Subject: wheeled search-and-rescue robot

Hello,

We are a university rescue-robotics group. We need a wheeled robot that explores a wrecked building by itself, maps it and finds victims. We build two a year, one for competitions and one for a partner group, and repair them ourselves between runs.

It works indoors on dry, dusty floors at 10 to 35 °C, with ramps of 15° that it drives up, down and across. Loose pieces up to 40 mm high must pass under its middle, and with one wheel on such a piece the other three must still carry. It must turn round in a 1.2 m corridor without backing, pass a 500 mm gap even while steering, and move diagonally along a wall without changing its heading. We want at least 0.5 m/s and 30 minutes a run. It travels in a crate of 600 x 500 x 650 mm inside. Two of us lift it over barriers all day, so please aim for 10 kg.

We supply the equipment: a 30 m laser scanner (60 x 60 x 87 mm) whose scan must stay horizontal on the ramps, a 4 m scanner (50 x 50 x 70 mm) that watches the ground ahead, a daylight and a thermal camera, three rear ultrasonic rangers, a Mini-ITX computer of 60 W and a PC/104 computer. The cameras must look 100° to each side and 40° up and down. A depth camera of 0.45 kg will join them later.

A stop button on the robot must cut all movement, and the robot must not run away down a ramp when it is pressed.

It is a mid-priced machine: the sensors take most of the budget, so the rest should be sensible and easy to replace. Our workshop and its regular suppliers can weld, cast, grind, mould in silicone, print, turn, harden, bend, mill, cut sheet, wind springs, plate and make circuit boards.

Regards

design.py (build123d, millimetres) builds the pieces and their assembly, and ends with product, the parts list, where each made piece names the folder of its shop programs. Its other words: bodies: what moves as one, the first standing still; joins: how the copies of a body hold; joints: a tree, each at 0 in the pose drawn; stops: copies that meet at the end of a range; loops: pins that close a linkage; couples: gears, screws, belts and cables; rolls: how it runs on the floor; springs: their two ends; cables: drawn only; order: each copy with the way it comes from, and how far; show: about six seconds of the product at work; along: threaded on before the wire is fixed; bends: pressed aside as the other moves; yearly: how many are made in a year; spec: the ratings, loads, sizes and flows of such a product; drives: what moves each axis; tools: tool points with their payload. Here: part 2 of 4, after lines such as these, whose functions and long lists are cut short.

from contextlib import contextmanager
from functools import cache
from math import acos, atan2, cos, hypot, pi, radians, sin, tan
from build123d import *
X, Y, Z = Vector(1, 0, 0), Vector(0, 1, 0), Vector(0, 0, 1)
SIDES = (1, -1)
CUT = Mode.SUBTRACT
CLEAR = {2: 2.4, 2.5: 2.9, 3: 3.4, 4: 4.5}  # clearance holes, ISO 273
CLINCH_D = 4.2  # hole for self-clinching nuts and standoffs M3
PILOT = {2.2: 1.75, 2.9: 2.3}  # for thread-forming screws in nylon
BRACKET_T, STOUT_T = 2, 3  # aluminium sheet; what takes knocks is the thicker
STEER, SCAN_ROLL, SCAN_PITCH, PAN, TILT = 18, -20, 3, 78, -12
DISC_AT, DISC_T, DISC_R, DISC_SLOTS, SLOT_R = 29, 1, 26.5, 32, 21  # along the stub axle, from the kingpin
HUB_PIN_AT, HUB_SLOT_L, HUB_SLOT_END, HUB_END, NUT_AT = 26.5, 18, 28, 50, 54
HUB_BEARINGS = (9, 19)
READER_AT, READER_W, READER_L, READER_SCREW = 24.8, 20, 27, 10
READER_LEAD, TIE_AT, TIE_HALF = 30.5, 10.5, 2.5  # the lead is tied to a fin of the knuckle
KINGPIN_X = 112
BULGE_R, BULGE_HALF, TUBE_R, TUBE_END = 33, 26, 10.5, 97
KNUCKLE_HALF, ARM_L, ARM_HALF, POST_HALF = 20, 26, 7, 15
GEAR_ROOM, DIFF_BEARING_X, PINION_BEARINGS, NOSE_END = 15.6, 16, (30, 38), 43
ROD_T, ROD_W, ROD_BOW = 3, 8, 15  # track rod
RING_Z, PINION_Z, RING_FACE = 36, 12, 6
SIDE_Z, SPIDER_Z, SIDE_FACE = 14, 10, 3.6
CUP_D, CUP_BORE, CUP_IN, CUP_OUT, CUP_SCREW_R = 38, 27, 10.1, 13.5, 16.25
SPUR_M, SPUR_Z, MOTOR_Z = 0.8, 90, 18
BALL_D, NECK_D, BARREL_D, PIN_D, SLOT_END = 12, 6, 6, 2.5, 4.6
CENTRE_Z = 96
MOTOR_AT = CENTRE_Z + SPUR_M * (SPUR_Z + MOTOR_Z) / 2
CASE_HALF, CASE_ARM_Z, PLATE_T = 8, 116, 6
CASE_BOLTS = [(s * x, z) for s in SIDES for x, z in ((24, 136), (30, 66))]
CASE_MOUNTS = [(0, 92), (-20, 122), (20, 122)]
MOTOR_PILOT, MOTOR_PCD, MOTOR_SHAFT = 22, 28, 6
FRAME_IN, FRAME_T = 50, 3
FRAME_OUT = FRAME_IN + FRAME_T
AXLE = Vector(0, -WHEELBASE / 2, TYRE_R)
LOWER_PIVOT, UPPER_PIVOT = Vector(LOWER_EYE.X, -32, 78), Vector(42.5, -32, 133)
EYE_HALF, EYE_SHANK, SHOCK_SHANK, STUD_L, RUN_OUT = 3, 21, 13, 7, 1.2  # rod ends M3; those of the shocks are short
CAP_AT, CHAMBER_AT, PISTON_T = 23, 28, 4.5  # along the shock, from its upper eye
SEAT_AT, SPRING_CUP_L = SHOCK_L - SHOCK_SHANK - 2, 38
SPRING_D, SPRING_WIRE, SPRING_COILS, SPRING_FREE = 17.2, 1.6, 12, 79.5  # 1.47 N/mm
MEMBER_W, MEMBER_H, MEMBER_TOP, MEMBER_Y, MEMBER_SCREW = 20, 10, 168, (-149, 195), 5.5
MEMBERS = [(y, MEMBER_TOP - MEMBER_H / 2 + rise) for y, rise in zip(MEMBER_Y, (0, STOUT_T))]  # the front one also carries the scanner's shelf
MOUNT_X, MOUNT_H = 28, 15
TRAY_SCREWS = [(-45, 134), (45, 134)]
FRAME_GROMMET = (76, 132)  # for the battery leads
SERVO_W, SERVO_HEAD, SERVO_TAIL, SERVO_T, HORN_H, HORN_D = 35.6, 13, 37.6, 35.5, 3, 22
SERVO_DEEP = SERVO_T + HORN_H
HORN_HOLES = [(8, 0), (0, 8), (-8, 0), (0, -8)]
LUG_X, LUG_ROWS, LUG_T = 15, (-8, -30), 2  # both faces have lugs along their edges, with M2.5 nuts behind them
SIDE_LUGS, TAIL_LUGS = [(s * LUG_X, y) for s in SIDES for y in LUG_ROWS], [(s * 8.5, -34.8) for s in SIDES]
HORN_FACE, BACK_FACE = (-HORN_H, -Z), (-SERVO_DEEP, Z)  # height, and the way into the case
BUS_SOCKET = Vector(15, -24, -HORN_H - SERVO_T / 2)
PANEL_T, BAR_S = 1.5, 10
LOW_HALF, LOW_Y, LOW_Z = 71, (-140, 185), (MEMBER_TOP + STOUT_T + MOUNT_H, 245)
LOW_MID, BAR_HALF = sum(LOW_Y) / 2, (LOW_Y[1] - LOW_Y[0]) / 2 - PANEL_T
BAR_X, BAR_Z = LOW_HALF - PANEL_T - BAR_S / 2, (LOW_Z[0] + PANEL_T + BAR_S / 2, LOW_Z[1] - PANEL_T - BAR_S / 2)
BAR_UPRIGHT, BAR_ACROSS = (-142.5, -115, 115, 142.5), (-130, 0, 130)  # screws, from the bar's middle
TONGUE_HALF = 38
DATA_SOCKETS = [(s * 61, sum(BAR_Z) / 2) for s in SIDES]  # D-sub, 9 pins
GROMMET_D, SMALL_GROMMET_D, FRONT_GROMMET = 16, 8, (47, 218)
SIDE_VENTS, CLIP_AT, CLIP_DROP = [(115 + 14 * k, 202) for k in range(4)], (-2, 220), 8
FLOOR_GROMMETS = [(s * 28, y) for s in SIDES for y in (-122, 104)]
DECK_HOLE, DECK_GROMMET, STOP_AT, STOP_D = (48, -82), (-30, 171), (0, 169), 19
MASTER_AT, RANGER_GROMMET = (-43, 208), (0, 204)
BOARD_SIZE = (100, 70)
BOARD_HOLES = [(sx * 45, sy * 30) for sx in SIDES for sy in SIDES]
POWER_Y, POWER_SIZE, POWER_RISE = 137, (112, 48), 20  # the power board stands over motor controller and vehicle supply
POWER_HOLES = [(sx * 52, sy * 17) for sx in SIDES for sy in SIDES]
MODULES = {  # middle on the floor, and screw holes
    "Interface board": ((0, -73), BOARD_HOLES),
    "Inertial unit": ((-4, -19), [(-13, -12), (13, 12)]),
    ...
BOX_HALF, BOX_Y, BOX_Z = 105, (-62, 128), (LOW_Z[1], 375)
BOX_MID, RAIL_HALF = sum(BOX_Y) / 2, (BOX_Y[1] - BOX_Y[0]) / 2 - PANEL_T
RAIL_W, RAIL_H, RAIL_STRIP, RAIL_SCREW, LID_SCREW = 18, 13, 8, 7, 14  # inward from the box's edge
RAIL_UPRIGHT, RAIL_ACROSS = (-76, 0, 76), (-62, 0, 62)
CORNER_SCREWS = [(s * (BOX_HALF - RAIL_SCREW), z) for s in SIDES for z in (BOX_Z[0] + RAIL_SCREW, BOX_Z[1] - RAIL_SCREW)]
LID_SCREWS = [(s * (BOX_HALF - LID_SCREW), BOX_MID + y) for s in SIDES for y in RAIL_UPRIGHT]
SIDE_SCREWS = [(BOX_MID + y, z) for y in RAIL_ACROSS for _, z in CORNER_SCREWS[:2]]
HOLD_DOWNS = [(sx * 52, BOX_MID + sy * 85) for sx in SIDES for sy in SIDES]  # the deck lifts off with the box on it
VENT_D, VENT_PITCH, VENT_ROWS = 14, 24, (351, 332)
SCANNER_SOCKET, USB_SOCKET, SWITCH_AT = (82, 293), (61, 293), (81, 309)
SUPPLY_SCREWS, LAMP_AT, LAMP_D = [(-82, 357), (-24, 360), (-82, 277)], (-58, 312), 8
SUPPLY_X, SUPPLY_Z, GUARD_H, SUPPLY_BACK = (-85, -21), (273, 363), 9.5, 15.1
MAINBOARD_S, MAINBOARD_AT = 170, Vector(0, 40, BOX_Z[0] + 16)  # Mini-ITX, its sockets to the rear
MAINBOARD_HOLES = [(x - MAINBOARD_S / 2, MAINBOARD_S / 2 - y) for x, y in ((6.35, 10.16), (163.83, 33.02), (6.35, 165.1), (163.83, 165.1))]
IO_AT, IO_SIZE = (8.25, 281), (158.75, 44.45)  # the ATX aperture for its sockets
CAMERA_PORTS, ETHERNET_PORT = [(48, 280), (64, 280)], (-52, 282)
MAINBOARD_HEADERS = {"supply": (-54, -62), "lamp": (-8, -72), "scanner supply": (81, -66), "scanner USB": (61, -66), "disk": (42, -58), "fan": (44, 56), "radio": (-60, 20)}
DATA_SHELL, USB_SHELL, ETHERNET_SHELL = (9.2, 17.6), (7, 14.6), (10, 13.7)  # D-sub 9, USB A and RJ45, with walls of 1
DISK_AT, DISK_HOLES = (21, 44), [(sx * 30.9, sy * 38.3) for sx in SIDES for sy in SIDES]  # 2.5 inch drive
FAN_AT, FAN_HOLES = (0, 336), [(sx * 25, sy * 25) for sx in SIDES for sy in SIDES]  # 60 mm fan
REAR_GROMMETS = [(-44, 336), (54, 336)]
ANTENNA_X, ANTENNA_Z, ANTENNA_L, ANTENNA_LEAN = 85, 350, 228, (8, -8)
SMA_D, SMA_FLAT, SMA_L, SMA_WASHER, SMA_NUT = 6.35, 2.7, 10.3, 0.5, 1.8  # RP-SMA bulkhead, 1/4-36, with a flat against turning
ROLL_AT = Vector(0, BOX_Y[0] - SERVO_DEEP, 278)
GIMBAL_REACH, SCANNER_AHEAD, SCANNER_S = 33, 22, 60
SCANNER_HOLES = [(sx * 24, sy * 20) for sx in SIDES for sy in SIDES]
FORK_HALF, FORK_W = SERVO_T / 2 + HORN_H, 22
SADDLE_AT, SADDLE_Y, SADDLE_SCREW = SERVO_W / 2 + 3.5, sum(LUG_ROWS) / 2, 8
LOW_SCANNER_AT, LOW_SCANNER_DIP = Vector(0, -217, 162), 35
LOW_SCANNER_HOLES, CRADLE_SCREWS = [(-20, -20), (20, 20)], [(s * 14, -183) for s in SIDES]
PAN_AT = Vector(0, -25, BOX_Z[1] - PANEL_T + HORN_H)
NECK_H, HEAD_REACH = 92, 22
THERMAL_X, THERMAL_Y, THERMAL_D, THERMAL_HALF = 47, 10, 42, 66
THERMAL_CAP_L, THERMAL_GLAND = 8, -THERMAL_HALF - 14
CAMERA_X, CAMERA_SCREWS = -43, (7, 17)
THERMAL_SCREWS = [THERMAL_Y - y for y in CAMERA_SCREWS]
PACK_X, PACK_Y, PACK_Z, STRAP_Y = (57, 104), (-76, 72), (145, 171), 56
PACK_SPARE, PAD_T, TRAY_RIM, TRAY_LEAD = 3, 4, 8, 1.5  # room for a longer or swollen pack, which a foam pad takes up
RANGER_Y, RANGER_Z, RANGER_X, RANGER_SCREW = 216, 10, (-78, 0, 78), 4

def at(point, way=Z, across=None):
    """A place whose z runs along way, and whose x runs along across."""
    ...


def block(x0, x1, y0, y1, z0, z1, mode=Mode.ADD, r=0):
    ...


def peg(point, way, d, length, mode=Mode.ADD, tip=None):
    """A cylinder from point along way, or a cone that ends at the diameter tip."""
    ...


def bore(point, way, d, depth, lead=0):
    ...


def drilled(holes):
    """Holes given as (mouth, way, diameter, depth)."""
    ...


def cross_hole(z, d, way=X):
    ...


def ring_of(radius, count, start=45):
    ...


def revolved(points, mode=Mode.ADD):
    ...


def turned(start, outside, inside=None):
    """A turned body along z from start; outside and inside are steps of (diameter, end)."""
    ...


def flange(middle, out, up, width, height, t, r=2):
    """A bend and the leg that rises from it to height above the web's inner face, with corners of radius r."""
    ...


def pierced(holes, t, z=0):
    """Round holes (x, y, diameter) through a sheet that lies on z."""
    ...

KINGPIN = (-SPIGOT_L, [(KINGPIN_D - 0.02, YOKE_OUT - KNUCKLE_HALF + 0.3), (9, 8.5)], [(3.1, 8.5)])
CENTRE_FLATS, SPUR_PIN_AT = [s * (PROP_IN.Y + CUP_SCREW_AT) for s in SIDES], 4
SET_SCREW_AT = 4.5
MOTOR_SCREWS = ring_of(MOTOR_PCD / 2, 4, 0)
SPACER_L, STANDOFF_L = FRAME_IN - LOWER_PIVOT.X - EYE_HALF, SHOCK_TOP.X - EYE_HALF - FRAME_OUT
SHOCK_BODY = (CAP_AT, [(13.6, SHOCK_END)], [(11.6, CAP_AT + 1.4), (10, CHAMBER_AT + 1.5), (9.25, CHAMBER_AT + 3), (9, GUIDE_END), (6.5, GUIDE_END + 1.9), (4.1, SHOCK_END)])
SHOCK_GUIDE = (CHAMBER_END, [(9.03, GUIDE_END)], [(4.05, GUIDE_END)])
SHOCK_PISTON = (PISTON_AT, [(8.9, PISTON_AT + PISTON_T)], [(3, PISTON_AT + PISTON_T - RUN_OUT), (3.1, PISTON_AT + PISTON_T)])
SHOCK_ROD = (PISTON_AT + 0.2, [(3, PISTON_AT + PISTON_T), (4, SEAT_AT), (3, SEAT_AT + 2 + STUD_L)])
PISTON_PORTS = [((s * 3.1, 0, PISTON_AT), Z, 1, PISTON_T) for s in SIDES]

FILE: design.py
def make_shock_body():
    with BuildPart() as body:
        turned(*SHOCK_BODY)
    return body.part


def make_shock_guide():
    with BuildPart() as guide:
        turned(*SHOCK_GUIDE)
    return guide.part


def make_shock_piston():
    with BuildPart() as piston:
        turned(*SHOCK_PISTON)
        drilled(PISTON_PORTS)
    return piston.part


def make_shock_rod():
    with BuildPart() as rod:
        turned(*SHOCK_ROD)
    return rod.part


def make_spring_cup():
    with BuildPart() as cup:
        peg(Z * (SEAT_AT + 2), -Z, 19.8, SPRING_CUP_L + 2)
        chamfer(cup.edges().group_by(Axis.Z)[-1], 1.2)
        bore(Z * SEAT_AT, -Z, SPRING_D + 0.5, SPRING_CUP_L)
        bore(Z * SEAT_AT, Z, 3.1, 2)
    return cup.part


def make_shock_spring():
    with BuildPart() as spring:
        with BuildSketch():
            Circle(SPRING_D / 2)
            Circle(SPRING_D / 2 - SPRING_WIRE, mode=CUT)
        extrude(amount=SEAT_AT - CAP_AT)
    return spring.part


# ---------------------------------------------------------------- on the frame


def low_scanner_place():
    return Pos(LOW_SCANNER_AT) * Rot(LOW_SCANNER_DIP, 0, 0)


def make_scanner_shelf():
    with BuildPart() as shelf:
        block(-TONGUE_HALF, TONGUE_HALF, -190, MEMBER_Y[0] + MEMBER_W / 2, 0, STOUT_T, r=2)
        pierced([(s * MOUNT_X, MEMBER_Y[0], CLEAR[4]) for s in SIDES] + [(x, y, CLEAR[3]) for x, y in CRADLE_SCREWS], STOUT_T)
    return shelf.part


def make_scanner_cradle():
    seat = low_scanner_place()
    with BuildPart() as cradle:
        block(-22, 22, -199, -163, MEMBER_TOP - 8, MEMBER_TOP, r=3)
        block(-28, 28, -200, -192, MEMBER_TOP - 8, MEMBER_TOP + 7, r=2)
        with Locations(seat):
            with Locations((0, 1.5, 3.5)):
                Box(56.6, 53.6, 13)
            with Locations((0, -2, 10)):
                Box(50.6, 54.6, 20, mode=CUT)
            with Locations(*LOW_SCANNER_HOLES):
                Cylinder(CLEAR[3] / 2, 8, mode=CUT)
                with Locations((0, 0, -18)):
                    Cylinder(3.3, 30, mode=CUT)
        pierced([(x, y, PILOT[2.9]) for x, y in CRADLE_SCREWS], 8, MEMBER_TOP - 8)
    return cradle.part


def make_ranger_bracket():
    t, half = BRACKET_T, RANGER_X[-1] + RANGER_SCREW + 5
    with BuildPart() as bracket:
        with BuildSketch():
            edge = [(TONGUE_HALF, MEMBER_Y[1] - 7), (half, RANGER_Y - 16), (half, RANGER_Y - 2 * t)]
            Polygon(*edge, *[(-x, y) for x, y in edge[::-1]], align=None)
        extrude(amount=t)
        flange((0, RANGER_Y - t, t), Y, Z, 2 * half, RANGER_Z + 3, t)
        pierced([(s * MOUNT_X, MEMBER_Y[1], CLEAR[4]) for s in SIDES], t)
        drilled([((x + s * RANGER_SCREW, RANGER_Y, RANGER_Z), -Y, CLEAR[3], t) for x in RANGER_X for s in SIDES])
    return bracket.part


@cache
def make_left_tray():
    (x0, x1), (y0, y1), (z0, z1) = PACK_X, PACK_Y, PACK_Z
    back, top = y1 + PACK_SPARE, z1 + PACK_SPARE
    with BuildPart() as tray:
        block(FRAME_OUT, x1 + 3, y0 - 20, y0 + 3, z0 - 3, top + 3)
        fillet(tray.edges().group_by(Axis.Y)[0].filter_by(lambda e: e.center().X > x0), 16)
        block(FRAME_OUT, x1 + 3, y0, back + 3, z0 - 3, z0 + TRAY_RIM)
        block(FRAME_OUT, x0 - 1, -52, 50, TRAY_SCREWS[0][1] - 6, z0)
        with BuildSketch(*[Plane.XZ.offset(y) for y in (-34, 0, 34)]):
            Polygon((x0 - 1, z0 - 17), (x1 - 8, z0 - 3), (x0 - 1, z0 - 3), align=None)
        extrude(amount=1.5, both=True)
        block(x0 - 0.3, x1 + 4, y0, back, z0, top, CUT)
        for x, lead in ((x1, 0), (x1 + 3, TRAY_LEAD)):
            with BuildSketch(Plane.YZ.offset(x)), Locations(((y0 + back) / 2, (z0 + top) / 2)):
                Rectangle(back - y0 + 2 * lead, top - z0 + 2 * lead)
        loft(ruled=True, mode=CUT)
        block(x0 + 1, x1 - 7, y0 - 9, y0, z0 + 3, z1 - 3, CUT)
        block(x0 - 1.4, x1 + 4, STRAP_Y - 5.5, STRAP_Y + 5.5, z0, z1, CUT)
        for a, b in ((x0 - 1.4, x0), (x1, x1 + 4)):
            block(a, b, STRAP_Y - 5.5, STRAP_Y + 5.5, z0 - 3, z0, CUT)
        drilled([((FRAME_OUT, y, z), X, CLEAR[3], 4) for y, z in TRAY_SCREWS])
    return tray.part


def make_right_tray():
    left = make_left_tray()
    with BuildPart() as tray:
        mirror(left, Plane.YZ)
    return tray.part


def make_pack_pad():
    with BuildPart() as pad:
        with BuildSketch():
            Polygon((-22, 0), (-22, -1), (-14, -PAD_T), (14, -PAD_T), (22, -1), (22, 0), align=None)
        extrude(amount=TRAY_RIM)
    return pad.part


# ---------------------------------------------------------------- boxes; upright panels are drawn with y as the height

BAR_TAPS = [((0, y, BAR_S / 2), -Z, 3, BAR_S) for y in BAR_UPRIGHT] + [((BAR_S / 2, y, 0), -X, 3, BAR_S) for y in BAR_ACROSS]
BAR_TAPS += [(Y * s * BAR_HALF, -s * Y, 3, 8) for s in SIDES]
RAIL_TAPS = [((-LID_SCREW, y, -PANEL_T), -Z, 3, RAIL_H - PANEL_T) for y in RAIL_UPRIGHT] + [((-PANEL_T, y, -RAIL_SCREW), -X, 3, 5.5) for y in RAIL_ACROSS]
RAIL_TAPS += [((-RAIL_SCREW, s * RAIL_HALF, -RAIL_SCREW), -s * Y, 3, 8) for s in SIDES]


def panel(across, up, screws, holes=()):
    block(*across, *up, 0, PANEL_T, r=1)
    pierced([(x, y, CLEAR[3]) for x, y in screws] + list(holes), PANEL_T)


def window(middle, w, h, r=0):
    block(middle[0] - w / 2, middle[0] + w / 2, middle[1] - h / 2, middle[1] + h / 2, 0, PANEL_T, CUT, r)


def data_cutout(middle):
    """For an upright D-sub socket of nine pins."""
    window(middle, 9.6, 18, 2)
    pierced([(middle[0], middle[1] + s * 12.5, 3.1) for s in SIDES], PANEL_T)


def make_corner_bar():
    with BuildPart() as bar:
        Box(BAR_S, 2 * BAR_HALF, BAR_S)
        drilled(BAR_TAPS)
    return bar.part


def module_posts():
    return [(x + u, y + v) for (x, y), holes in MODULES.values() for u, v in holes]


def make_interface_board():
    with BuildPart() as board:
        with BuildSketch():
            Rectangle(*BOARD_SIZE)
        extrude(amount=1.6)
        pierced([(x, y, 3.2) for x, y in BOARD_HOLES], 1.6)
    return board.part


def make_power_board():
    with BuildPart() as board:
        with BuildSketch():
            Rectangle(*POWER_SIZE)
        extrude(amount=1.6)
        pierced([(x, y, 3.2) for x, y in POWER_HOLES], 1.6)
    return board.part


def make_vehicle_floor():
    with BuildPart() as floor:
        block(-TONGUE_HALF, TONGUE_HALF, MEMBER_Y[0] - 10, MEMBER_Y[1] + 10, 0, PANEL_T, r=2)
        panel((-LOW_HALF, LOW_HALF), (LOW_Y[0] - 2, LOW_Y[1] + 2), [(s * BAR_X, LOW_MID + y) for s in SIDES for y in BAR_UPRIGHT],
              [(s * MOUNT_X, y, CLEAR[4]) for s in SIDES for y in MEMBER_Y] + [(*p, GROMMET_D) for p in FLOOR_GROMMETS] + [(*p, CLINCH_D) for p in module_posts()])
    return floor.part


def make_vehicle_deck():
    with BuildPart() as deck:
        panel((-LOW_HALF, LOW_HALF), (LOW_MID - BAR_HALF, LOW_MID + BAR_HALF), [(s * BAR_X, LOW_MID + y) for s in SIDES for y in BAR_UPRIGHT] + HOLD_DOWNS,
              [(*DECK_HOLE, GROMMET_D), (*DECK_GROMMET, GROMMET_D), (*STOP_AT, STOP_D + 0.2)])
    return deck.part


def make_vehicle_side():
    with BuildPart() as side:
        panel((LOW_MID - BAR_HALF, LOW_MID + BAR_HALF), (LOW_Z[0] + PANEL_T, LOW_Z[1] - PANEL_T), [(LOW_MID + y, z) for y in BAR_ACROSS for z in BAR_Z] + [CLIP_AT])
        for vent in SIDE_VENTS:
            window(vent, 11, 4, 1.5)
    return side.part


def vehicle_end(holes):
    panel((-LOW_HALF, LOW_HALF), (LOW_Z[0] + PANEL_T, LOW_Z[1]), [(s * BAR_X, z) for s in SIDES for z in BAR_Z], holes)


def make_vehicle_front():
    with BuildPart() as front:
        vehicle_end([(*FRONT_GROMMET, SMALL_GROMMET_D)])
        for socket in DATA_SOCKETS:
            data_cutout(socket)
    return front.part


def make_vehicle_rear():
    with BuildPart() as rear:
        vehicle_end([(*RANGER_GROMMET, GROMMET_D)])
        window(MASTER_AT, 19.2, 13)
    return rear.part


def make_corner_rail():
    with BuildPart() as rail:  # the origin lies on the box's edge
        block(-PANEL_T - RAIL_W, -PANEL_T, -RAIL_HALF, RAIL_HALF, -RAIL_H, 0)
        block(-PANEL_T - RAIL_W, -RAIL_STRIP, -RAIL_HALF, RAIL_HALF, -PANEL_T, 0, CUT)
        drilled(RAIL_TAPS)
    return rail.part


def box_plate(screws, holes):
    half = BOX_HALF - RAIL_STRIP - 0.3
    panel((-half, half), (BOX_MID - RAIL_HALF, BOX_MID + RAIL_HALF), LID_SCREWS + screws, holes)


def make_box_floor():
    with BuildPart() as floor:
        box_plate(HOLD_DOWNS, [(x, MAINBOARD_AT.Y + y, CLINCH_D) for x, y in MAINBOARD_HOLES])
    return floor.part


def make_box_lid():
    with BuildPart() as lid:
        box_plate([(DISK_AT[0] + x, DISK_AT[1] + y) for x, y in DISK_HOLES], [(0, PAN_AT.Y, HORN_D + 1)] + [(y, PAN_AT.Y + x, CLEAR[2.5]) for x, y in SIDE_LUGS])
    return lid.part


def box_side():
    panel((BOX_MID - RAIL_HALF, BOX_MID + RAIL_HALF), BOX_Z, SIDE_SCREWS)


def make_box_right_side():
    with BuildPart() as side:
        box_side()
    return side.part


def make_box_left_side():
    with BuildPart() as side:
        box_side()
        window(SWITCH_AT, 13, 19.2)
    return side.part


def make_box_front():
    vents = [((k - 2.5) * VENT_PITCH, z, VENT_D) for k in range(6) for z in VENT_ROWS]
    with BuildPart() as front:
        panel((-BOX_HALF, BOX_HALF), BOX_Z, CORNER_SCREWS + SUPPLY_SCREWS + [(USB_SOCKET[0], USB_SOCKET[1] + s * 12.5) for s in SIDES],
              vents + [(*LAMP_AT, LAMP_D + 0.2)] + [(-y, ROLL_AT.Z + x, CLEAR[2.5]) for x, y in SIDE_LUGS])
        data_cutout(SCANNER_SOCKET)
        window(USB_SOCKET, 7.4, 15, 1)
    return front.part


def make_box_rear():
    grille = [(FAN_AT[0] + x, FAN_AT[1] + y, 10) for x, y in ring_of(22, 10, 0)]
    with BuildPart() as rear:
        panel((-BOX_HALF, BOX_HALF), BOX_Z, CORNER_SCREWS + [(FAN_AT[0] + x, FAN_AT[1] + y) for x, y in FAN_HOLES],
              grille + [(*p, GROMMET_D) for p in REAR_GROMMETS])
        window(IO_AT, *IO_SIZE)
        with BuildSketch(), Locations(*[(s * ANTENNA_X, ANTENNA_Z) for s in SIDES]):
            Circle(3.25)
            with Locations((0, SMA_FLAT + 0.1)):
                Rectangle(SMA_D, 1, align=(Align.CENTER, Align.MIN), mode=CUT)
        extrude(amount=PANEL_T, mode=CUT)
    return rear.part


def make_supply_guard():
    with BuildPart() as guard:  # it keeps what comes through the vents off the supply's solder side
        for x, z in SUPPLY_SCREWS:
            peg((x, z, 0), -Z, 10, GUARD_H)
        block(*SUPPLY_X, *SUPPLY_Z, -GUARD_H, 1.5 - GUARD_H)
        block(*SUPPLY_X, *SUPPLY_Z, -GUARD_H, 0, Mode.INTERSECT)
        block(SUPPLY_X[1], SUPPLY_X[1] + 2, *SUPPLY_Z, -GUARD_H, 1.5 - GUARD_H)
        block(SUPPLY_X[1] + 0.5, SUPPLY_X[1] + 2, *SUPPLY_Z, -SUPPLY_BACK, -GUARD_H)
        pierced([(x, z, CLEAR[3]) for x, z in SUPPLY_SCREWS], GUARD_H, -GUARD_H)
    return guard.part


# ---------------------------------------------------------------- gimbal and head

IDLER_BUSH = (0, [(6, HORN_H + BRACKET_T + 0.4), (9, 6.5)], [(3.1, 6.5)])
WEB_HOLES = [((s * SADDLE_SCREW, 0, 0), Z, CLINCH_D, BRACKET_T) for s in SIDES]
SADDLE_HOLES = [((s * (SERVO_T / 2 + BRACKET_T), y - SADDLE_Y, LUG_X - SADDLE_AT), -s * X, CLEAR[2.5], BRACKET_T + 1) for s in SIDES for y in LUG_ROWS]
PAN_HOLES, PEDESTAL_W = ring_of(HORN_HOLES[0][0], 4), 30
THERMAL_BORE = THERMAL_D - 4
THERMAL_TUBE = (-THERMAL_HALF, [(THERMAL_D, THERMAL_HALF)], [(THERMAL_BORE + 1, 5 - THERMAL_HALF), (THERMAL_BORE, THERMAL_HALF - 5), (THERMAL_BORE + 1, THERMAL_HALF)])
THERMAL_BEZEL = (-4, [(THERMAL_BORE + 1.08, 0), (THERMAL_D, 2)], [(35, -1), (26, 2)])
THERMAL_CAP = (-4, [THERMAL_BEZEL[1][0], (THERMAL_D, THERMAL_CAP_L)], [(35, THERMAL_CAP_L - 3), (9, THERMAL_CAP_L)])


def channel(half, width, height, r=2):
    """A web on z = 0 with two legs bent down, half apart from the middle on the inside."""
    block(BRACKET_T - half, half - BRACKET_T, -width / 2, width / 2, 0, BRACKET_T)
    for s in SIDES:
        flange((s * half, 0, 0), s * X, -Z, width, height, BRACKET_T, r)


def fork(reach):
    """A channel over a servo: one leg on its horn, the other on an idler."""
    channel(FORK_HALF, FORK_W, reach + FORK_W / 2, FORK_W / 2)
    drilled([((0, y, z - reach), X, CLEAR[2], 30) for y, z in HORN_HOLES] + [((0, 0, -reach), -X, 6.2, 30)])


def make_gimbal_fork():
    with BuildPart() as bracket:
        fork(GIMBAL_REACH)
        pierced([(x, y, CLEAR[2]) for x, y in HORN_HOLES], BRACKET_T)
    return bracket.part


def make_scanner_saddle():
    with BuildPart() as saddle:
        channel(SERVO_T / 2, 30, 10)
        drilled(WEB_HOLES + SADDLE_HOLES)
    return saddle.part


def make_scanner_plate():
    with BuildPart() as plate:
        block(-SCANNER_S / 2, SCANNER_S / 2, -SCANNER_S / 2, SCANNER_S / 2, 0, ROD_T, r=3)
        pierced([(x, y, CLEAR[3]) for x, y in SCANNER_HOLES], ROD_T)
        with Locations(*[(s * SADDLE_SCREW, SADDLE_Y + SCANNER_AHEAD, ROD_T) for s in SIDES]):
            CounterSinkHole(CLEAR[3] / 2, 3.35, counter_sink_angle=90)
    return plate.part


def make_pan_disc():
    with BuildPart() as disc:
        peg((0, 0, 0), Z, 27, BRACKET_T)
        pierced([(x, y, CLEAR[2]) for x, y in PAN_HOLES], BRACKET_T)
    return disc.part


def make_head_pedestal():
    reach = NECK_H - 2 * BRACKET_T
    with BuildPart() as pedestal:  # one of a pair, which stand foot to foot
        block(0.3, SERVO_T / 2 - BRACKET_T, -PEDESTAL_W / 2, PEDESTAL_W / 2, 0, BRACKET_T)
        flange((SERVO_T / 2, 0, 0), X, -Z, PEDESTAL_W, reach + LUG_ROWS[1] + 4, BRACKET_T)
        pierced([(x, y, CLEAR[2]) for x, y in PAN_HOLES if x > 0], BRACKET_T)
        drilled([((-30, x, -reach - y), X, CLEAR[2.5], 60) for x, y in TAIL_LUGS])
    return pedestal.part


def make_head_fork():
    with BuildPart() as bracket:
        fork(HEAD_REACH)
        drilled(WEB_HOLES)
    return bracket.part


def make_camera_carrier():
    with BuildPart() as carrier:
        with BuildSketch() as plan:
            Polygon((CAMERA_X - 5, 2), (-30, 2), (-19, -11), (19, -11), (30, 2), (THERMAL_X + 5, 2), (THERMAL_X + 5, 22), (CAMERA_X - 5, 22), align=None)
            fillet(plan.vertices(), 3)
        extrude(amount=STOUT_T)
        screws = [(s * SADDLE_SCREW, 0) for s in SIDES] + [(x, y) for x in (THERMAL_X, CAMERA_X) for y in CAMERA_SCREWS]
        pierced([(x, y, CLEAR[3]) for x, y in screws], STOUT_T)
    return carrier.part


THERMAL_HOLES = [((0, THERMAL_D / 2, z), -Y, CLEAR[3], 4) for z in THERMAL_SCREWS]


def make_thermal_tube():
    with BuildPart() as tube:
        turned(*THERMAL_TUBE)
        drilled(THERMAL_HOLES)
    return tube.part


def make_thermal_bezel():
    with BuildPart() as bezel:
        turned(*THERMAL_BEZEL)
    return bezel.part


def make_thermal_cap():
    with BuildPart() as cap:
        turned(*THERMAL_CAP)
    return cap.part


def make_idler_bush():
    with BuildPart() as bush:
        turned(*IDLER_BUSH)
    return bush.part


# ---------------------------------------------------------------- standard parts

HEADS = {("ISO7380", 2.5): (4.7, 1.4, 1.5), ("ISO7380", 3): (5.7, 1.65, 2), ("ISO7380", 4): (7.6, 2.2, 2.5), ("ISO4762", 2): (3.8, 2, 1.5),
         ("ISO4762", 3): (5.5, 3, 2.5), ("ISO10642", 3): (6.7, 0, 2), ("ISO4026", 3): (3, 0, 1.5), ("ISO4026", 5): (5, 0, 2.5),
         ("TAPPING", 2.2): (4.2, 1.8, 1.5), ("TAPPING", 2.9): (5.5, 2.4, 2)}  # head across, head high, key


def make_screw(kind, d, length):
    across, high, key = HEADS[kind, d]
    r, rim = d / 2, across / 2
    tip = [(0.1 * d, -length), (r, 0.8 * d - length)] if kind == "TAPPING" else [(0.8 * r, -length), (r, 0.2 * r - length)]
    with BuildPart() as screw:
        with BuildSketch(Plane.XZ):
            with BuildLine():
                if kind in ("ISO7380", "TAPPING"):
                    skirt = high * (0.15 if kind == "ISO7380" else 0.55)
                    Polyline((0.65 * key, high), (0, high), (0, -length), *tip, (r, 0), (rim, 0), (rim, skirt))
                    RadiusArc((0.65 * key, high), (rim, skirt), 1.2 * rim)
                else:
                    head = {"ISO4762": [(r, 0), (rim, 0), (rim, high)], "ISO10642": [(r, r - rim), (rim, 0)], "ISO4026": [(r, 0)]}[kind]
                    Polyline((0, high), (0, -length), *tip, *head, close=True)
            make_face()
        revolve(axis=Axis.Z)
        with BuildSketch(Plane.XY.offset(high)):
            if kind == "TAPPING":
                Rectangle(1.2 * key, 0.3 * key)
                Rectangle(0.3 * key, 1.2 * key)
            else:
                RegularPolygon(key / 2, 6, major_radius=False)
        extrude(amount=-0.55 * key, mode=CUT)
    return screw.part


def make_locknut(d, flats, steel, high):
    with BuildPart() as nut:
        with BuildSketch():
            RegularPolygon(flats / 2, 6, major_radius=False)
        extrude(amount=steel)
        peg(Z * steel, Z, 0.94 * flats, high - steel, tip=0.8 * flats)
        bore((0, 0, 0), Z, d, high)
    return nut.part


def make_nut(d, flats, high):
    with BuildPart() as nut:
        with BuildSketch():
            RegularPolygon(flats / 2, 6, major_radius=False)
            Circle(d / 2, mode=CUT)
        extrude(amount=high)
    return nut.part


def make_washer(hole, outside, t):
    with BuildPart() as washer:
        peg((0, 0, 0), Z, outside, t)
        bore((0, 0, 0), Z, hole, t)
    return washer.part


def make_cable_tie():
    with BuildPart() as tie:  # z runs along the lead
        block(-4.5, 2.25, -TIE_HALF - 1, TIE_HALF + 1, -1.25, 1.25, r=1)
        block(-2.5, 1.5, TIE_HALF, TIE_HALF + 4, -2.2, 2.2)
        block(-3.5, 1.25, -TIE_HALF, TIE_HALF, -1.25, 1.25, CUT)
    return tie.part


def make_clinch_nut():
    with BuildPart() as nut:
        peg((0, 0, 0), Z, 6.3, 1.5)
        peg((0, 0, 0), -Z, CLINCH_D, 0.9)
        cross_hole(0, 3, Z)
    return nut.part


def make_dowel(length):
    with BuildPart() as dowel:
        peg((0, 0, 0), Z, PIN_D, length)
        chamfer(dowel.edges().filter_by(GeomType.CIRCLE), 0.25)
    return dowel.part


def make_bearing_ring(size, outer):
    hole, split, outside, width = size
    with BuildPart() as ring:
        peg((0, 0, 0), Z, outside if outer else split, width)
        if outer:
            chamfer(ring.edges().filter_by(GeomType.CIRCLE), 0.3)
        bore((0, 0, 0), Z, split + 0.1 if outer else hole, width)
    return ring.part


def make_o_ring(inside, cord):
    with BuildPart() as ring:
        Torus((inside + cord) / 2, cord / 2)
    return ring.part


def make_rod_end(shank):
    with BuildPart() as eye:
        peg((0, -2.25, 0), Y, 12, 4.5)
        chamfer(eye.edges().filter_by(GeomType.CIRCLE), 0.6)
        peg(Z * -shank, Z, 6.5, shank - 8)
        peg(Z * -8, Z, 6.5, 3, tip=4)
        with BuildSketch(Plane.XY.offset(-shank)):
            RegularPolygon(3.5, 6, major_radius=False)
        extrude(amount=3)
        drilled([(Z * -shank, Z, 3, STUD_L + 1), (Z * -shank, Z, 3.2, RUN_OUT)] + [(Y * 2 * s, Y * s, 9.2, 1) for s in SIDES])
        Sphere(4, rotation=(90, 0, 0), mode=CUT)
    return eye.part


def make_rod_end_ball():
    with BuildPart() as ball:
        Sphere(3.97)
        Box(8, 8, 2 * EYE_HALF, mode=Mode.INTERSECT)
        Cylinder(1.5, 2 * EYE_HALF, mode=CUT)
    return ball.part


# ---------------------------------------------------------------- bought units

MOTOR_TAPS = [((x, y, 0), -Z, 3, 7) for x, y in MOTOR_SCREWS]
SERVO_TAPS = [((0, 0, -SERVO_DEEP), Z, 3, 7)]  # for the idler
HORN_TAPS = [((x, y, 0), -Z, 2, 4.5) for x, y in HORN_HOLES]


def make_gear_motor():
    with BuildPart() as motor:
        turned(-85.5, [(11.5, -83.5), (35.8, -27.5), (35, -26.5), (36, 0), (MOTOR_PILOT, 2.5)], [(0, -7), (MOTOR_SHAFT + 0.1, 2.5)])
        for s in SIDES:
            block(s * 11.5, s * 12, -1.6, 1.6, -89.5, -83)
        drilled(MOTOR_TAPS)
    return motor.part


def make_gear_motor_shaft():
    with BuildPart() as shaft:
        turned(-6.9, [(MOTOR_SHAFT, 20)])
        block(MOTOR_SHAFT / 2 - 0.5, MOTOR_SHAFT, -3, 3, 5, 20, CUT)
    return shaft.part


def nut_place(lug, face):
    """Behind a servo's lug: z runs into the case, x out of the nut's slot."""
    (x, y), (z, inward) = lug, face
    return at(Vector(x, y, z) + inward * LUG_T, inward, -Y if lug in TAIL_LUGS else X * x)


def make_servo():
    with BuildPart() as case:
        with BuildSketch(Plane.XY.offset(-SERVO_DEEP)) as plan:
            with Locations((0, SERVO_HEAD)):
                Rectangle(SERVO_W, SERVO_HEAD + SERVO_TAIL, align=(Align.CENTER, Align.MAX))
            chamfer(plan.vertices().group_by(Axis.Y)[-1], 6)
            chamfer(plan.vertices().group_by(Axis.Y)[0], 2.5)
        extrude(amount=SERVO_T)
        chamfer(case.edges().filter_by(Plane.XY), 0.5)
        for z, inward in (HORN_FACE, BACK_FACE):
            for s in SIDES:  # waists between the lugs
                for y in (LUG_ROWS[0] + 11, LUG_ROWS[1] + 11):
                    block(s * LUG_X, s * SERVO_W, y - 6, y + 6, z, z + 5 * inward.Z, CUT)
            with Locations(*[nut_place(lug, (z, inward)) for lug in SIDE_LUGS + TAIL_LUGS]):
                Box(6, 5.1, 2.2, align=(Align.CENTER, Align.CENTER, Align.MIN), mode=CUT)
            drilled([((x, y, z), inward, 2.7, 7.5) for x, y in SIDE_LUGS + TAIL_LUGS])
        for s in SIDES:
            block(s * BUS_SOCKET.X, s * SERVO_W, BUS_SOCKET.Y - 6, BUS_SOCKET.Y + 6, BUS_SOCKET.Z - 2.5, BUS_SOCKET.Z + 2.5, CUT)
        bore(Z * -HORN_H, -Z, HORN_D + 0.1, 3)
        drilled(SERVO_TAPS)
    return case.part


def make_servo_horn():
    with BuildPart() as horn:
        turned(-HORN_H - 2.95, [(HORN_D, 0)])
        drilled(HORN_TAPS)
    return horn.part


SCANNER_TAPS = [((x, y, 0), Z, 3, 6) for x, y in SCANNER_HOLES]
LOW_SCANNER_TAPS = [((x, y, 0), Z, 3, 6) for x, y in LOW_SCANNER_HOLES]
CAMERA_TAPS = [((0, 16, -y), -Y, 3, 5) for y in CAMERA_SCREWS]
CORE_TAPS = [((0, THERMAL_BORE / 2, z), -Y, 3, 7) for z in THERMAL_SCREWS]
SOCKET_TAPS = [((0, s * 12.5, 0), -Z, 3, 5) for s in SIDES]
SUPPLY_TAPS = [((x, z, -GUARD_H), -Z, 3, SUPPLY_BACK - GUARD_H) for x, z in SUPPLY_SCREWS]
DISK_TAPS = [((x, y, 0), -Z, 3, 5.5) for x, y in DISK_HOLES]


def make_main_scanner():
    with BuildPart() as scanner:
        block(-SCANNER_S / 2, SCANNER_S / 2, -SCANNER_S / 2, SCANNER_S / 2, 0, 42, r=4)
        chamfer(scanner.edges().group_by(Axis.Z)[-1], 3)
        peg(Z * 42, Z, 53, 4, tip=48)
        peg(Z * 46, Z, 47, 23, tip=50)
        drilled(SCANNER_TAPS)
    return scanner.part


def make_scanner_collar():
    with BuildPart() as collar:
        for z, size, r in ((69, 51, 20), (72, 55, 14), (77, 55, 14)):
            with BuildSketch(Plane.XY.offset(z)):
                RectangleRounded(size, size, r)
        loft(ruled=True)
    return collar.part


def make_scanner_crown():
    with BuildPart() as crown:
        block(-28, 28, -28, 28, 77, 85, r=13)
        fillet(crown.edges().group_by(Axis.Z)[-1], 3)
        block(-19, 19, -19, 19, 85, 87, r=7)
        drilled([((x, y, 82), Z, 6, 5) for x, y in ring_of(29, 4)])
    return crown.part


def make_low_scanner():
    with BuildPart() as base:
        block(-25, 25, -25, 25, 0, 38, r=3)
        chamfer(base.edges().group_by(Axis.Z)[-1], 1)
        drilled(LOW_SCANNER_TAPS)
    return base.part


def make_low_scanner_window():
    with BuildPart() as hood:
        block(-24, 24, -24, 24, 38, 42, r=4)
        peg(Z * 42, Z, 44, 25, tip=40)
    return hood.part


def make_low_scanner_cap():
    with BuildPart() as cap:
        turned(67, [(40, 70)], [(0, 69.4), (30, 70)])
    return cap.part

def make_daylight_camera():
    with BuildPart() as camera:  # z is the line of sight, y up
        block(-17, 17, -16, 16, -45, -2, r=2)
        drilled(CAMERA_TAPS)
    return camera.part


def make_camera_back():
    with BuildPart() as back:
        block(-17, 17, -16, 16, -50, -45, r=2)
        block(-6, 6, 0, 12, -62, -50, r=1)
    return back.part


def make_camera_lens():
    with BuildPart() as lens:
        block(-17, 17, -16, 16, -2, 5, r=3)
        turned(5, [(31, 11), (38, 20), (36, 22), (40, 32), (45, 47)], [(0, 41), (24, 43), (40, 47)])
        for z, r in ((15.5, 19), (27, 20)):  # thumb screws of the iris and focus rings
            peg((1 - r, 0, z), -X, 3.5, 5)
    return lens.part


def make_thermal_core():
    with BuildPart() as core:
        turned(THERMAL_GLAND, [(8, -30), (THERMAL_BORE - 0.1, 30), (25, THERMAL_HALF + 7)], [(0, THERMAL_HALF + 3), (10, THERMAL_HALF + 5), (19, THERMAL_HALF + 7)])
        drilled(CORE_TAPS)
    return core.part


def make_antenna_socket():
    with BuildPart() as socket:  # RP-SMA bulkhead; z = 0 is the panel's inner face
        with BuildSketch():
            RegularPolygon(4.5, 6, major_radius=False)
        extrude(amount=-2.5)
        turned(-8, [(4, -1), (SMA_D, SMA_L)])
        block(-SMA_D, SMA_D, SMA_FLAT, SMA_D, 0, SMA_L, CUT)
    return socket.part


def make_antenna_elbow():
    with BuildPart() as elbow:
        turned(PANEL_T, [(11, 11)], [(SMA_D, 8.6), (0, 11)])
        for s in SIDES:
            block(s * 2.5, s * 4.5, -3, 3, 10, 15)
            peg((s * 2.5, 0, 15), s * X, 7, 2)
        peg((-4.8, 0, 15), X, 3.02, 9.6)
    return elbow.part


def make_antenna():
    with BuildPart() as whip:
        peg(X * -2.5, X, 7, 5)
        block(-2.5, 2.5, -3, 3, 0, 8)
        revolved([(0, 7.5), (4, 7.5), (5.8, 12), (5.8, 0.55 * ANTENNA_L), (3.4, 0.78 * ANTENNA_L), (2.6, ANTENNA_L), (0, ANTENNA_L)])
        fillet(whip.edges().group_by(Axis.Z)[-1], 2)
        cross_hole(0, 3)
    return whip.part


def make_battery():
    with BuildPart() as pack:
        block(-23.5, 23.5, *PACK_Y, *PACK_Z)
        fillet(pack.edges().filter_by(Axis.Y), 2)
    return pack.part


def make_battery_plug():
    with BuildPart() as plug:
        block(-17, 17, PACK_Y[1], PACK_Y[1] + 22, PACK_Z[0] + 12, PACK_Z[1] + 2, r=2)
    return plug.part


def make_battery_strap():
    with BuildPart() as strap:
        block(-24.5, 24.5, STRAP_Y - 5, STRAP_Y + 5, PACK_Z[0] - 4, PACK_Z[1] + 1)
        block(-23.5, 23.5, STRAP_Y - 5, STRAP_Y + 5, PACK_Z[0] - 3, PACK_Z[1], CUT)
    return strap.part


def make_ranger():
    with BuildPart() as ranger:
        block(-17, 17, -4, 17, 0, 1.6, r=1)
        block(-12, 12, 7, 15, -6, 0)
        for s in SIDES:
            peg((s * 10, 9, 1.6), Z, 12, 10)
            bore((s * 10, 9, 11.6), -Z, 10, 1)
        pierced([(s * RANGER_SCREW, 0, 3.2) for s in SIDES], 1.6)
    return ranger.part


def make_rubber_mount():
    with BuildPart() as mount:
        turned(-10, [(4, 0), (15, MOUNT_H)], [(0, MOUNT_H - 5.5), (4, MOUNT_H)])
    return mount.part


def make_grommet(d, t):
    with BuildPart() as grommet:
        turned(-2, [(d + 2, 0), (d, t), (d + 3, t + 2)], [(d - 4, t + 2)])
    return grommet.part


def make_cable_clip():
    with BuildPart() as clip:  # x runs along the lead
        block(-4, 4, -CLIP_DROP, 4, 0, 2)
        peg((-4, -CLIP_DROP, 2.4), X, 4.6, 8)
        bore((-4, -CLIP_DROP, 2.4), X, 2.6, 8)
        pierced([(0, 0, CLEAR[3])], 2)
    return clip.part


def make_pillar():
    with BuildPart() as pillar:
        with BuildSketch():
            RegularPolygon(2.75, 6, major_radius=False)
        extrude(amount=POWER_RISE)
        peg((0, 0, 0), -Z, 3, 6)
        bore(Z * POWER_RISE, -Z, 3, 7)
    return pillar.part


def make_standoff(length):
    with BuildPart() as standoff:
        peg((0, 0, 0), Z, CLINCH_D, length)
        bore((0, 0, 0), Z, 3, length)
    return standoff.part


def make_panel_socket(w, h):
    with BuildPart() as socket:  # z = 0 is the panel's inner face
        block(-6.2, 6.2, -15.4, 15.4, -5, 0, r=1.5)
        block(-w / 2, w / 2, -h / 2, h / 2, -10, 6, r=1.8)
        block(1 - w / 2, w / 2 - 1, 1 - h / 2, h / 2 - 1, 0, 6, CUT, r=0.8)
        drilled(SOCKET_TAPS)
    return socket.part


def make_plug(w, h, length):
    with BuildPart() as plug:
        block(-w / 2 - 2, w / 2 + 2, -h / 2 - 1, h / 2 + 1, 6, length, r=2)
        chamfer(plug.edges().group_by(Axis.Z)[-1], 1.5)
        block(0.98 - w / 2, w / 2 - 0.98, 0.98 - h / 2, h / 2 - 0.98, 0.5, 6, r=0.8)  # 0.04 tight in the socket
        peg(Z * length, Z, 8, 8, tip=6)
    return plug.part


def make_rocker_switch():
    with BuildPart() as switch:
        block(-9.5, 9.5, -6.35, 6.35, -11, 0)
        block(-10.5, 10.5, -7.5, 7.5, 0, 2, r=1)
        with BuildSketch(Plane.XZ):
            Polygon((-8.3, 2), (8.3, 2), (8.3, 5), (0, 3.1), (-8.3, 3.1), align=None)
            for s in SIDES:
                Polygon(*[(s * 9.5, -PANEL_T), (s * 9.5, -7), (s * 10.1, -PANEL_T)][::s], align=None)
        extrude(amount=5, both=True)
        for s in SIDES:
            block(s * 3.1, s * 3.9, -2.4, 2.4, -17, -11)
    return switch.part


def make_stop_button():
    with BuildPart() as button:
        turned(-26, [(14, -9), (STOP_D, 0), (23, 5), (13, 11), (30, 20)])
    return button.part


def make_fuse_holder():
    with BuildPart() as holder:  # it hangs under the tray by a lug; both leads leave toward +y
        block(-5, 5, -4.5, 8, 0, 2, r=2)
        block(-5.5, 5.5, 5, 21, 0, 22, r=1.5)
        block(-6, 6, 4.5, 21.5, 22, 34, r=2)
        chamfer(holder.edges().group_by(Axis.Z)[-1], 1.5)
        pierced([(0, 0, CLEAR[3])], 2)
    return holder.part


def make_power_lamp():
    with BuildPart() as lamp:
        turned(-8, [(5, -5.5), (LAMP_D, 0), (10, 1.5), (5, 3.5)])
    return lamp.part


def make_module(size, holes, *parts):
    """A bought circuit board, with its tall parts as (x, y, width, length, height)"""
    with BuildPart() as module:
        block(-size[0] / 2, size[0] / 2, -size[1] / 2, size[1] / 2, 0, 1.6, r=1)
        pierced([(x, y, 3.2) for x, y in holes], 1.6)
        for x, y, w, l, h in parts:
            block(x - w / 2, x + w / 2, y - l / 2, y + l / 2, 1.6, 1.6 + h)
    return module.part


def make_vision_computer():
    edge = BOX_Y[1] - PANEL_T - MAINBOARD_AT.Y
    headers = [(x, y, 8, 8, 6) for x, y in MAINBOARD_HEADERS.values()]
    board = make_module((MAINBOARD_S, MAINBOARD_S), MAINBOARD_HOLES, (0, 27, 38, 38, 3), (-78, 0, 8, 90, 11), (60, -5, 12, 100, 20), (5, -45, 50, 30, 5), *headers)
    with BuildPart() as computer:
        add(board)
        block(-66, 80, edge - 20, edge, 1.6, 34)
        with Locations((IO_AT[0], edge - 0.25, IO_AT[1] - MAINBOARD_AT.Z)):
            Box(IO_SIZE[0] + 1, 0.5, IO_SIZE[1] + 1)
        for (x, z), (w, h) in zip(CAMERA_PORTS + [ETHERNET_PORT], (USB_SHELL, USB_SHELL, ETHERNET_SHELL)):
            with Locations((x, edge - 3, z - MAINBOARD_AT.Z)):
                Box(w - 2, 6, h - 2, mode=CUT)
    return computer.part


def make_cooler():
    with BuildPart() as cooler:
        block(-35, 35, -5, 60, 4.6, 50)
        with Locations((0, 27.5, 35)), GridLocations(5.6, 0, 12, 1):
            Box(4.2, 70, 50, mode=CUT)
    return cooler.part


def make_graphics_card():
    with BuildPart() as card:
        block(-78.8, -77.2, -60, 64, 12.6, 68)
        block(-94, -78.8, -40, 40, 18, 62)
        with Locations((-94, 0, 40)), GridLocations(0, 6, 1, 12):
            Box(22, 4, 50, mode=CUT)
    return card.part


def make_vision_supply():
    with BuildPart() as supply:  # z = 0 is the front panel's inner face
        block(*SUPPLY_X, *SUPPLY_Z, -SUPPLY_BACK, 1.6 - SUPPLY_BACK)
        for x, z in SUPPLY_SCREWS:
            peg((x, z, -GUARD_H), -Z, 5.5, SUPPLY_BACK - GUARD_H)
        for x in (-68, -40):
            for z in (286, 305, 324):
                peg((x, z, -SUPPLY_BACK), -Z, 16, 12)
        drilled(SUPPLY_TAPS)
    return supply.part


def make_disk():
    with BuildPart() as disk:
        block(-35, 35, -50, 50, -7, 0, r=3)
        drilled(DISK_TAPS)
    return disk.part


def make_fan_frame():
    with BuildPart() as frame:
        block(-30, 30, -30, 30, 0, 15, r=4)
        pierced([(0, 0, 57)] + [(x, y, 4.3) for x, y in FAN_HOLES], 15)
        with BuildSketch():
            Circle(14.5)
            with PolarLocations(21, 3):
                Rectangle(16, 3)
        extrude(amount=2.4)
    return frame.part


def make_fan_rotor():
    with BuildPart() as rotor:
        peg(Z * 2.45, Z, 29, 12)
        with Locations(Z * 8.5), PolarLocations(20, 7):
            Box(14, 12, 1, rotation=(40, 0, 0))
    return rotor.part


# ---------------------------------------------------------------- putting it together

PLACES, BODIES, ORDER = {}, {"frame": []}, [[]]
JOINS, JOINTS, LOOPS, COUPLES, STOPS, BENDS, SPRINGS, DRIVES, WHEELS = [], [], [], [], [], [], [], [], []
ENDS = {"front": Location(), "rear": Rot(0, 0, 180)}  # the rear half of the chassis is the front half, turned round
LOCK = {"front": STEER, "rear": -STEER}


def ride(front):
    """The shocks' strokes when the front axle meets a step."""
    return {"front left shock": front, "front right shock": front, "rear left shock": 0, "rear right shock": 0}


def spot(place, point=(0, 0, 0)):
    return (place * Pos(Vector(point))).position


def along(place, way=Z):
    return spot(place, way) - spot(place)


def copy_of(piece, place, body):
    PLACES.setdefault(piece, []).append(place)
    name = f"{piece}-{len(PLACES[piece])}"
    BODIES.setdefault(body, []).append(name)
    return name


def step(names, way, travel):
    ORDER[-1].append({"put": names, "from": way, "travel": travel} if ORDER[-1] else {"put": names})


def put(piece, place, body="frame", way=None, travel=40, **joins):
    """Fits one copy, which comes from way, or else along its own z; press=copy and the like join it."""
    name = copy_of(piece, place, body)
    step([name], along(place) if way is None else way, travel)
    JOINS.extend([name, other, how] for how, other in joins.items())
    return name


def put_unit(parts, way, travel=40):
    """Fits the (piece, place, body) of one bought unit together."""
    names = [copy_of(*part) for part in parts]
    step(names, way, travel)
    return names


def fasten(piece, place, points, way, body="frame", travel=20):
    """Fits a screw at each of the points of place, its head toward way."""
    names = [copy_of(piece, place * at(p, way), body) for p in points]
    step(names, along(place, way), travel)
    return names


@contextmanager
def group(name, way, travel):
    """What is built aside, and then fitted as one."""
    ORDER.append([])
    yield
    steps, first = ORDER.pop(), not ORDER[-1]
    ORDER[-1] += [{"group": name, "steps": steps}, {"put": ["@" + name]} if first else {"put": ["@" + name], "from": way, "travel": travel}]


def joint(name, on, place, kind="hinge", moves=None, **more):
    JOINTS.append({"name": name, "type": kind, "on": on, "moves": moves or name, "at": spot(place), "axis": along(place), **more})


def loop(one, other, place, **more):
    LOOPS.append({"between": [one, other], "at": spot(place), "axis": along(place), **more})


def joint_pin(barrel, cup_body, cup_place):
    """A cup's pin runs through the barrel, and bears in it at both ends."""
    for s in SIDES:
        loop(barrel, cup_body, cup_place * at(X * s * PIN_D, X))


def bearing(size, place, seat, seat_body, shaft_body, way, travel=30):
    outer, inner = put_unit([(f"Bearing {size} outer", place, seat_body), (f"Bearing {size} inner", place, shaft_body)], way, travel)
    if seat:
        JOINS.append([outer, seat, "press"])
    return outer, inner


def dowel(length, place, way, body, hole, z=0):
    """A pin pressed through a shaft or hub, square to its axis."""
    return put(f"Pin {length}", place * at(Z * z - way * (length / 2), way), body, travel=25, press=hole)


def tie(piece, place, body, *held):
    name = copy_of(piece, place, body)
    ORDER[-1].append({"put": [name], "in_place": "tied"})
    JOINS.extend([name, other, "tie"] for other in held)


def servo(grade, name, place, case_body, horn_body, way, lugs, faces):
    """Fits a servo, with a nut pushed in behind each of these lugs on these faces."""
    with group(f"{name} servo", way, 60):
        case, horn = put_unit([(f"{grade} servo", place, case_body), (f"{grade} servo horn", place * Rot(0, 0, HORN_TURN[name]), horn_body)], way)
        for seat in (place * nut_place(lug, face) for lug in lugs for face in faces):
            put("Nut M2.5", seat, case_body, along(seat, X), 8)
    DRIVES.append({"joint": name, "by": [case, horn], **SERVO_GRADES[grade]})


SERVO_GRADES = {"Strong": {"rated": 0.9, "peak": 2.8, "speed": 360}, "Light": {"rated": 0.4, "peak": 1.2, "speed": 320}}  # at 12 V; rated is a third of stall
HORN_TURN = {"front steering": -STEER, "rear steering": STEER, "scanner roll": -SCAN_ROLL, "scanner pitch": -SCAN_PITCH, "head pan": PAN + 45, "head tilt": TILT}


def rod_end(piece, place, eye, toward, bolt, body, ball_body):
    """Screws a rod end onto a stud; its ball lies at eye, with the bore along bolt."""
    out = (eye - toward).normalized()
    return put_unit([(piece, place * at(eye, out, bolt.cross(out)), body), (f"{piece} ball", place * at(eye, bolt), ball_body)], along(place, out), 12)


def link(piece, name, place, first, last, way, travel):
    """A rod with two ball ends; first and last are (point, bolt's axis, body)."""
    with group(name, along(place, way), travel):
        put(piece, place * at(first[0], last[0] - first[0]), name)
        for (eye, bolt, body), toward in ((first, last[0]), (last, first[0])):
            rod_end("Rod end", place, eye, toward, bolt, name, body)


def through_bolt(piece, place, head, way, grip, body):
    """A bolt from way through an eye and its two ears, and its locknut."""
    fasten(piece, place, [head], way, body, grip + 8)
    fasten("Locknut M3", place, [head - way * grip], -way, body, 6)


def corner(end, side):
    return f"{end} {'left' if (side > 0) == (end == 'front') else 'right'}"


def knuckle_place(end, side):
    """x runs out along the stub axle; the knuckle of the other side is the same piece upside down."""
    return ENDS[end] * Pos(AXLE + X * side * KINGPIN_X) * Rot(0, 0, LOCK[end]) * Rot(0, 90 - side * 90, 0)


def pinned_joint(shaft_piece, shaft_place, shaft_body, cup_place, barrel_body):
    """A ball-ended shaft with the barrel in its ball."""
    name = put(shaft_piece, shaft_place, shaft_body, along(shaft_place, -Z), 40)
    put("Joint barrel", at(spot(shaft_place), along(shaft_place, Y), along(cup_place, X)), barrel_body, travel=15)
    return name


def build_gearbox():
    centre, motor = at((0, 0, CENTRE_Z), Y, -Z), at((0, 0, MOTOR_AT), Y, X)
    rear, front = at(Y * CASE_HALF, Y, -X), at(Y * -CASE_HALF, -Y, X)
    face = motor * at(Z * (CASE_HALF + PLATE_T), -Z, X)
    plate = put("Motor plate", rear)
    can, rotor = put_unit([("Gear motor", face, "frame"), ("Gear motor shaft", face, "drive")], Y, 30)
    fasten("Screw M3x10", motor, [(x, y, CASE_HALF) for x, y in MOTOR_SCREWS], -Z)
    pinion = put("Motor pinion", motor, "drive", -Y)
    put("Set screw", motor * at((MOTOR_SHAFT / 2 + 3.5, 0, SET_SCREW_AT), X), "drive", travel=5)
    ring = bearing(688, centre * Pos(0, 0, CASE_HALF), plate, "frame", "centre shaft", -Y)[1]
    with group("centre shaft", -Y, 40):
        shaft = put("Centre shaft", centre, "centre shaft")
        spur = put("Spur gear", centre, "centre shaft", -Y)
        dowel(20, centre, X, "centre shaft", shaft, SPUR_PIN_AT)
    put("Gear case", Location(), way=-Y, travel=80)
    with group("gearbox front", -Y, 60):
        plate = put("Bearing plate", front)
        bearing(688, centre * Pos(0, 0, -CASE_HALF - 5), plate, "frame", "centre shaft", Y)
    fasten("Cap screw M3x30", front, [(x, z, PLATE_T) for x, z in CASE_BOLTS], Z, travel=35)
    JOINS.append([ring, shaft, "press"])
    joint("drive", "frame", motor, after=ride(0))
    joint("centre shaft", "frame", centre)
    COUPLES.append({"follows": "centre shaft", "drive": "drive", "ratio": -MOTOR_Z / SPUR_Z, "between": [spur, pinion]})
    DRIVES.append({"joint": "drive", "by": [can, rotor], "rated": 0.25, "peak": 0.8, "speed": 6380})  # at 22.2 V


def build_frame():
    for s in SIDES:
        side = facing_left(s * (FRAME_IN + FRAME_T / 2) - FRAME_T / 2)
        with group(f"frame side {s:+}", s * X, 40):
            plate = put("Frame plate", side)
            for end in SIDES:
                put("Link spacer", at((s * (FRAME_IN - SPACER_L), end * LOWER_PIVOT.Y, LOWER_PIVOT.Z), s * X), way=-s * X, travel=10, press=plate)
            put("Frame grommet", side * Pos(*FRAME_GROMMET, 0), travel=10, snap=plate)
        fasten("Tapping screw 13", Location(), [(s * FRAME_OUT, y, z) for y, z in CASE_MOUNTS], s * X)
    for y, z in MEMBERS:
        member = Pos(0, y, z)
        put("Cross member", member)
        for s in SIDES:
            fasten("Screw M3x10", member, [(s * FRAME_OUT, d * MEMBER_SCREW, 0) for d in SIDES], s * X)


def build_differential(end, axle, housing, pinion):
    body, hub = f"{end} differential", axle * at((0, 0, 0), X, Y)
    joint(body, f"{end} axle", hub)
    with group(body, along(axle, -Y), 70):
        cup = put("Differential cup", hub, body)
        gears = {-1: put("Side gear", axle * at((0, 0, 0), -X, Y), f"{corner(end, -1)} half shaft", along(hub))}
        spiders = []
        for k, (way, notch, turn) in enumerate(((Y, X, 180 / SPIDER_Z), (Z, -X, 0))):
            with group(f"{end} cross {k + 1}", along(hub), 30):
                put("Cross pin", axle * at((0, 0, 0), way, notch), body)
                for s in SIDES:
                    name, place = f"{end} spider {len(spiders) + 1}", axle * at((0, 0, 0), s * way, X) * Rot(0, 0, turn)
                    spiders.append((name, put("Spider gear", place, name, travel=15)))
                    joint(name, body, place * Pos(0, 0, 10))
        gears[1] = put("Side gear", hub, f"{corner(end, 1)} half shaft")
        ring = put("Ring gear", hub, body)
        fasten("Screw M2.5x10", hub, [(x, y, CUP_OUT) for x, y in ring_of(CUP_SCREW_R, 4)], Z, body)
        for s, journal in ((1, ring), (-1, cup)):
            outer, inner = bearing(6801, axle * at(X * s * DIFF_BEARING_X, s * X), None, f"{end} axle", body, along(axle, s * X))
            JOINS.extend([[inner, journal, "press"], [outer, housing, "clamp"]])
            joint(f"{corner(end, s)} half shaft", body, axle * at(X * s * 12, X))
    COUPLES.append({"follows": body, "drive": f"{end} pinion", "ratio": -PINION_Z / RING_Z, "between": [ring, pinion]})
    COUPLES.extend({"follows": name, "drive": f"{corner(end, 1)} half shaft", "ratio": -SIDE_Z / SPIDER_Z, "between": [gear, gears[1]]} for name, gear in spiders)
    COUPLES.append({"follows": f"{corner(end, -1)} half shaft", "drive": spiders[0][0], "ratio": SPIDER_Z / SIDE_Z, "between": [gears[-1], spiders[0][1]]})


def build_hub(end, side, axle, housing):
    name, place = corner(end, side), knuckle_place(end, side)
    shaft_body, barrel, wheel, steered = (f"{name} {part}" for part in ("half shaft", "barrel", "wheel", "knuckle"))
    stub_place, shaft_place = place * at((0, 0, 0), X, Y), axle * at(X * side * KINGPIN_X, -side * X, Y)
    out, kingpin = along(place, X), axle * Pos(side * KINGPIN_X, 0, 0)
    ring = bearing(688, axle * at(X * side * (TUBE_END - 5), side * X), housing, f"{end} axle", shaft_body, along(axle, side * X), 40)[1]
    with group(shaft_body, along(axle, side * X), 130):
        shaft = pinned_joint("Half shaft", shaft_place, shaft_body, stub_place, barrel)
        stub = put("Stub axle", stub_place, wheel, travel=20)
        dowel(16, stub_place, X, wheel, stub)
    JOINS.append([ring, shaft, "press"])
    with group(steered, out, 80):
        knuckle = put("Knuckle", place, steered)
        for z, way in zip(HUB_BEARINGS, (-out, out)):
            bearing(688, stub_place * Pos(0, 0, z), knuckle, steered, wheel, way)
            if z == HUB_BEARINGS[0]:
                put("Bearing spacer", stub_place, wheel, travel=20)
        reader = stub_place * Pos(SLOT_R, 0, READER_AT)
        put("Encoder board", reader, steered)
        fasten("Small tapping screw", reader, [(0, s * READER_SCREW, 1.6) for s in SIDES], Z, steered)
    for up in SIDES:
        bush = kingpin * at(Z * up * KNUCKLE_HALF, up * Z)
        put("Kingpin", bush, steered, travel=15)
        put("Tapping screw 19", bush * Pos(0, 0, KINGPIN[1][-1][1]), steered, travel=20)
    tie("Cable tie", stub_place * Pos(READER_LEAD, 0, TIE_AT), steered, knuckle)
    put("Pin 16", stub_place * at((8, 0, HUB_PIN_AT), -X), wheel, travel=20)
    put("Wheel hub", stub_place, wheel, travel=45)
    put("Encoder disc", stub_place * Pos(0, 0, DISC_AT), wheel)
    joint(steered, f"{end} axle", kingpin)
    joint(wheel, steered, at(spot(place, X * 16), out if out.X > 0 else -out))
    joint(barrel, shaft_body, kingpin)
    joint_pin(barrel, wheel, stub_place)
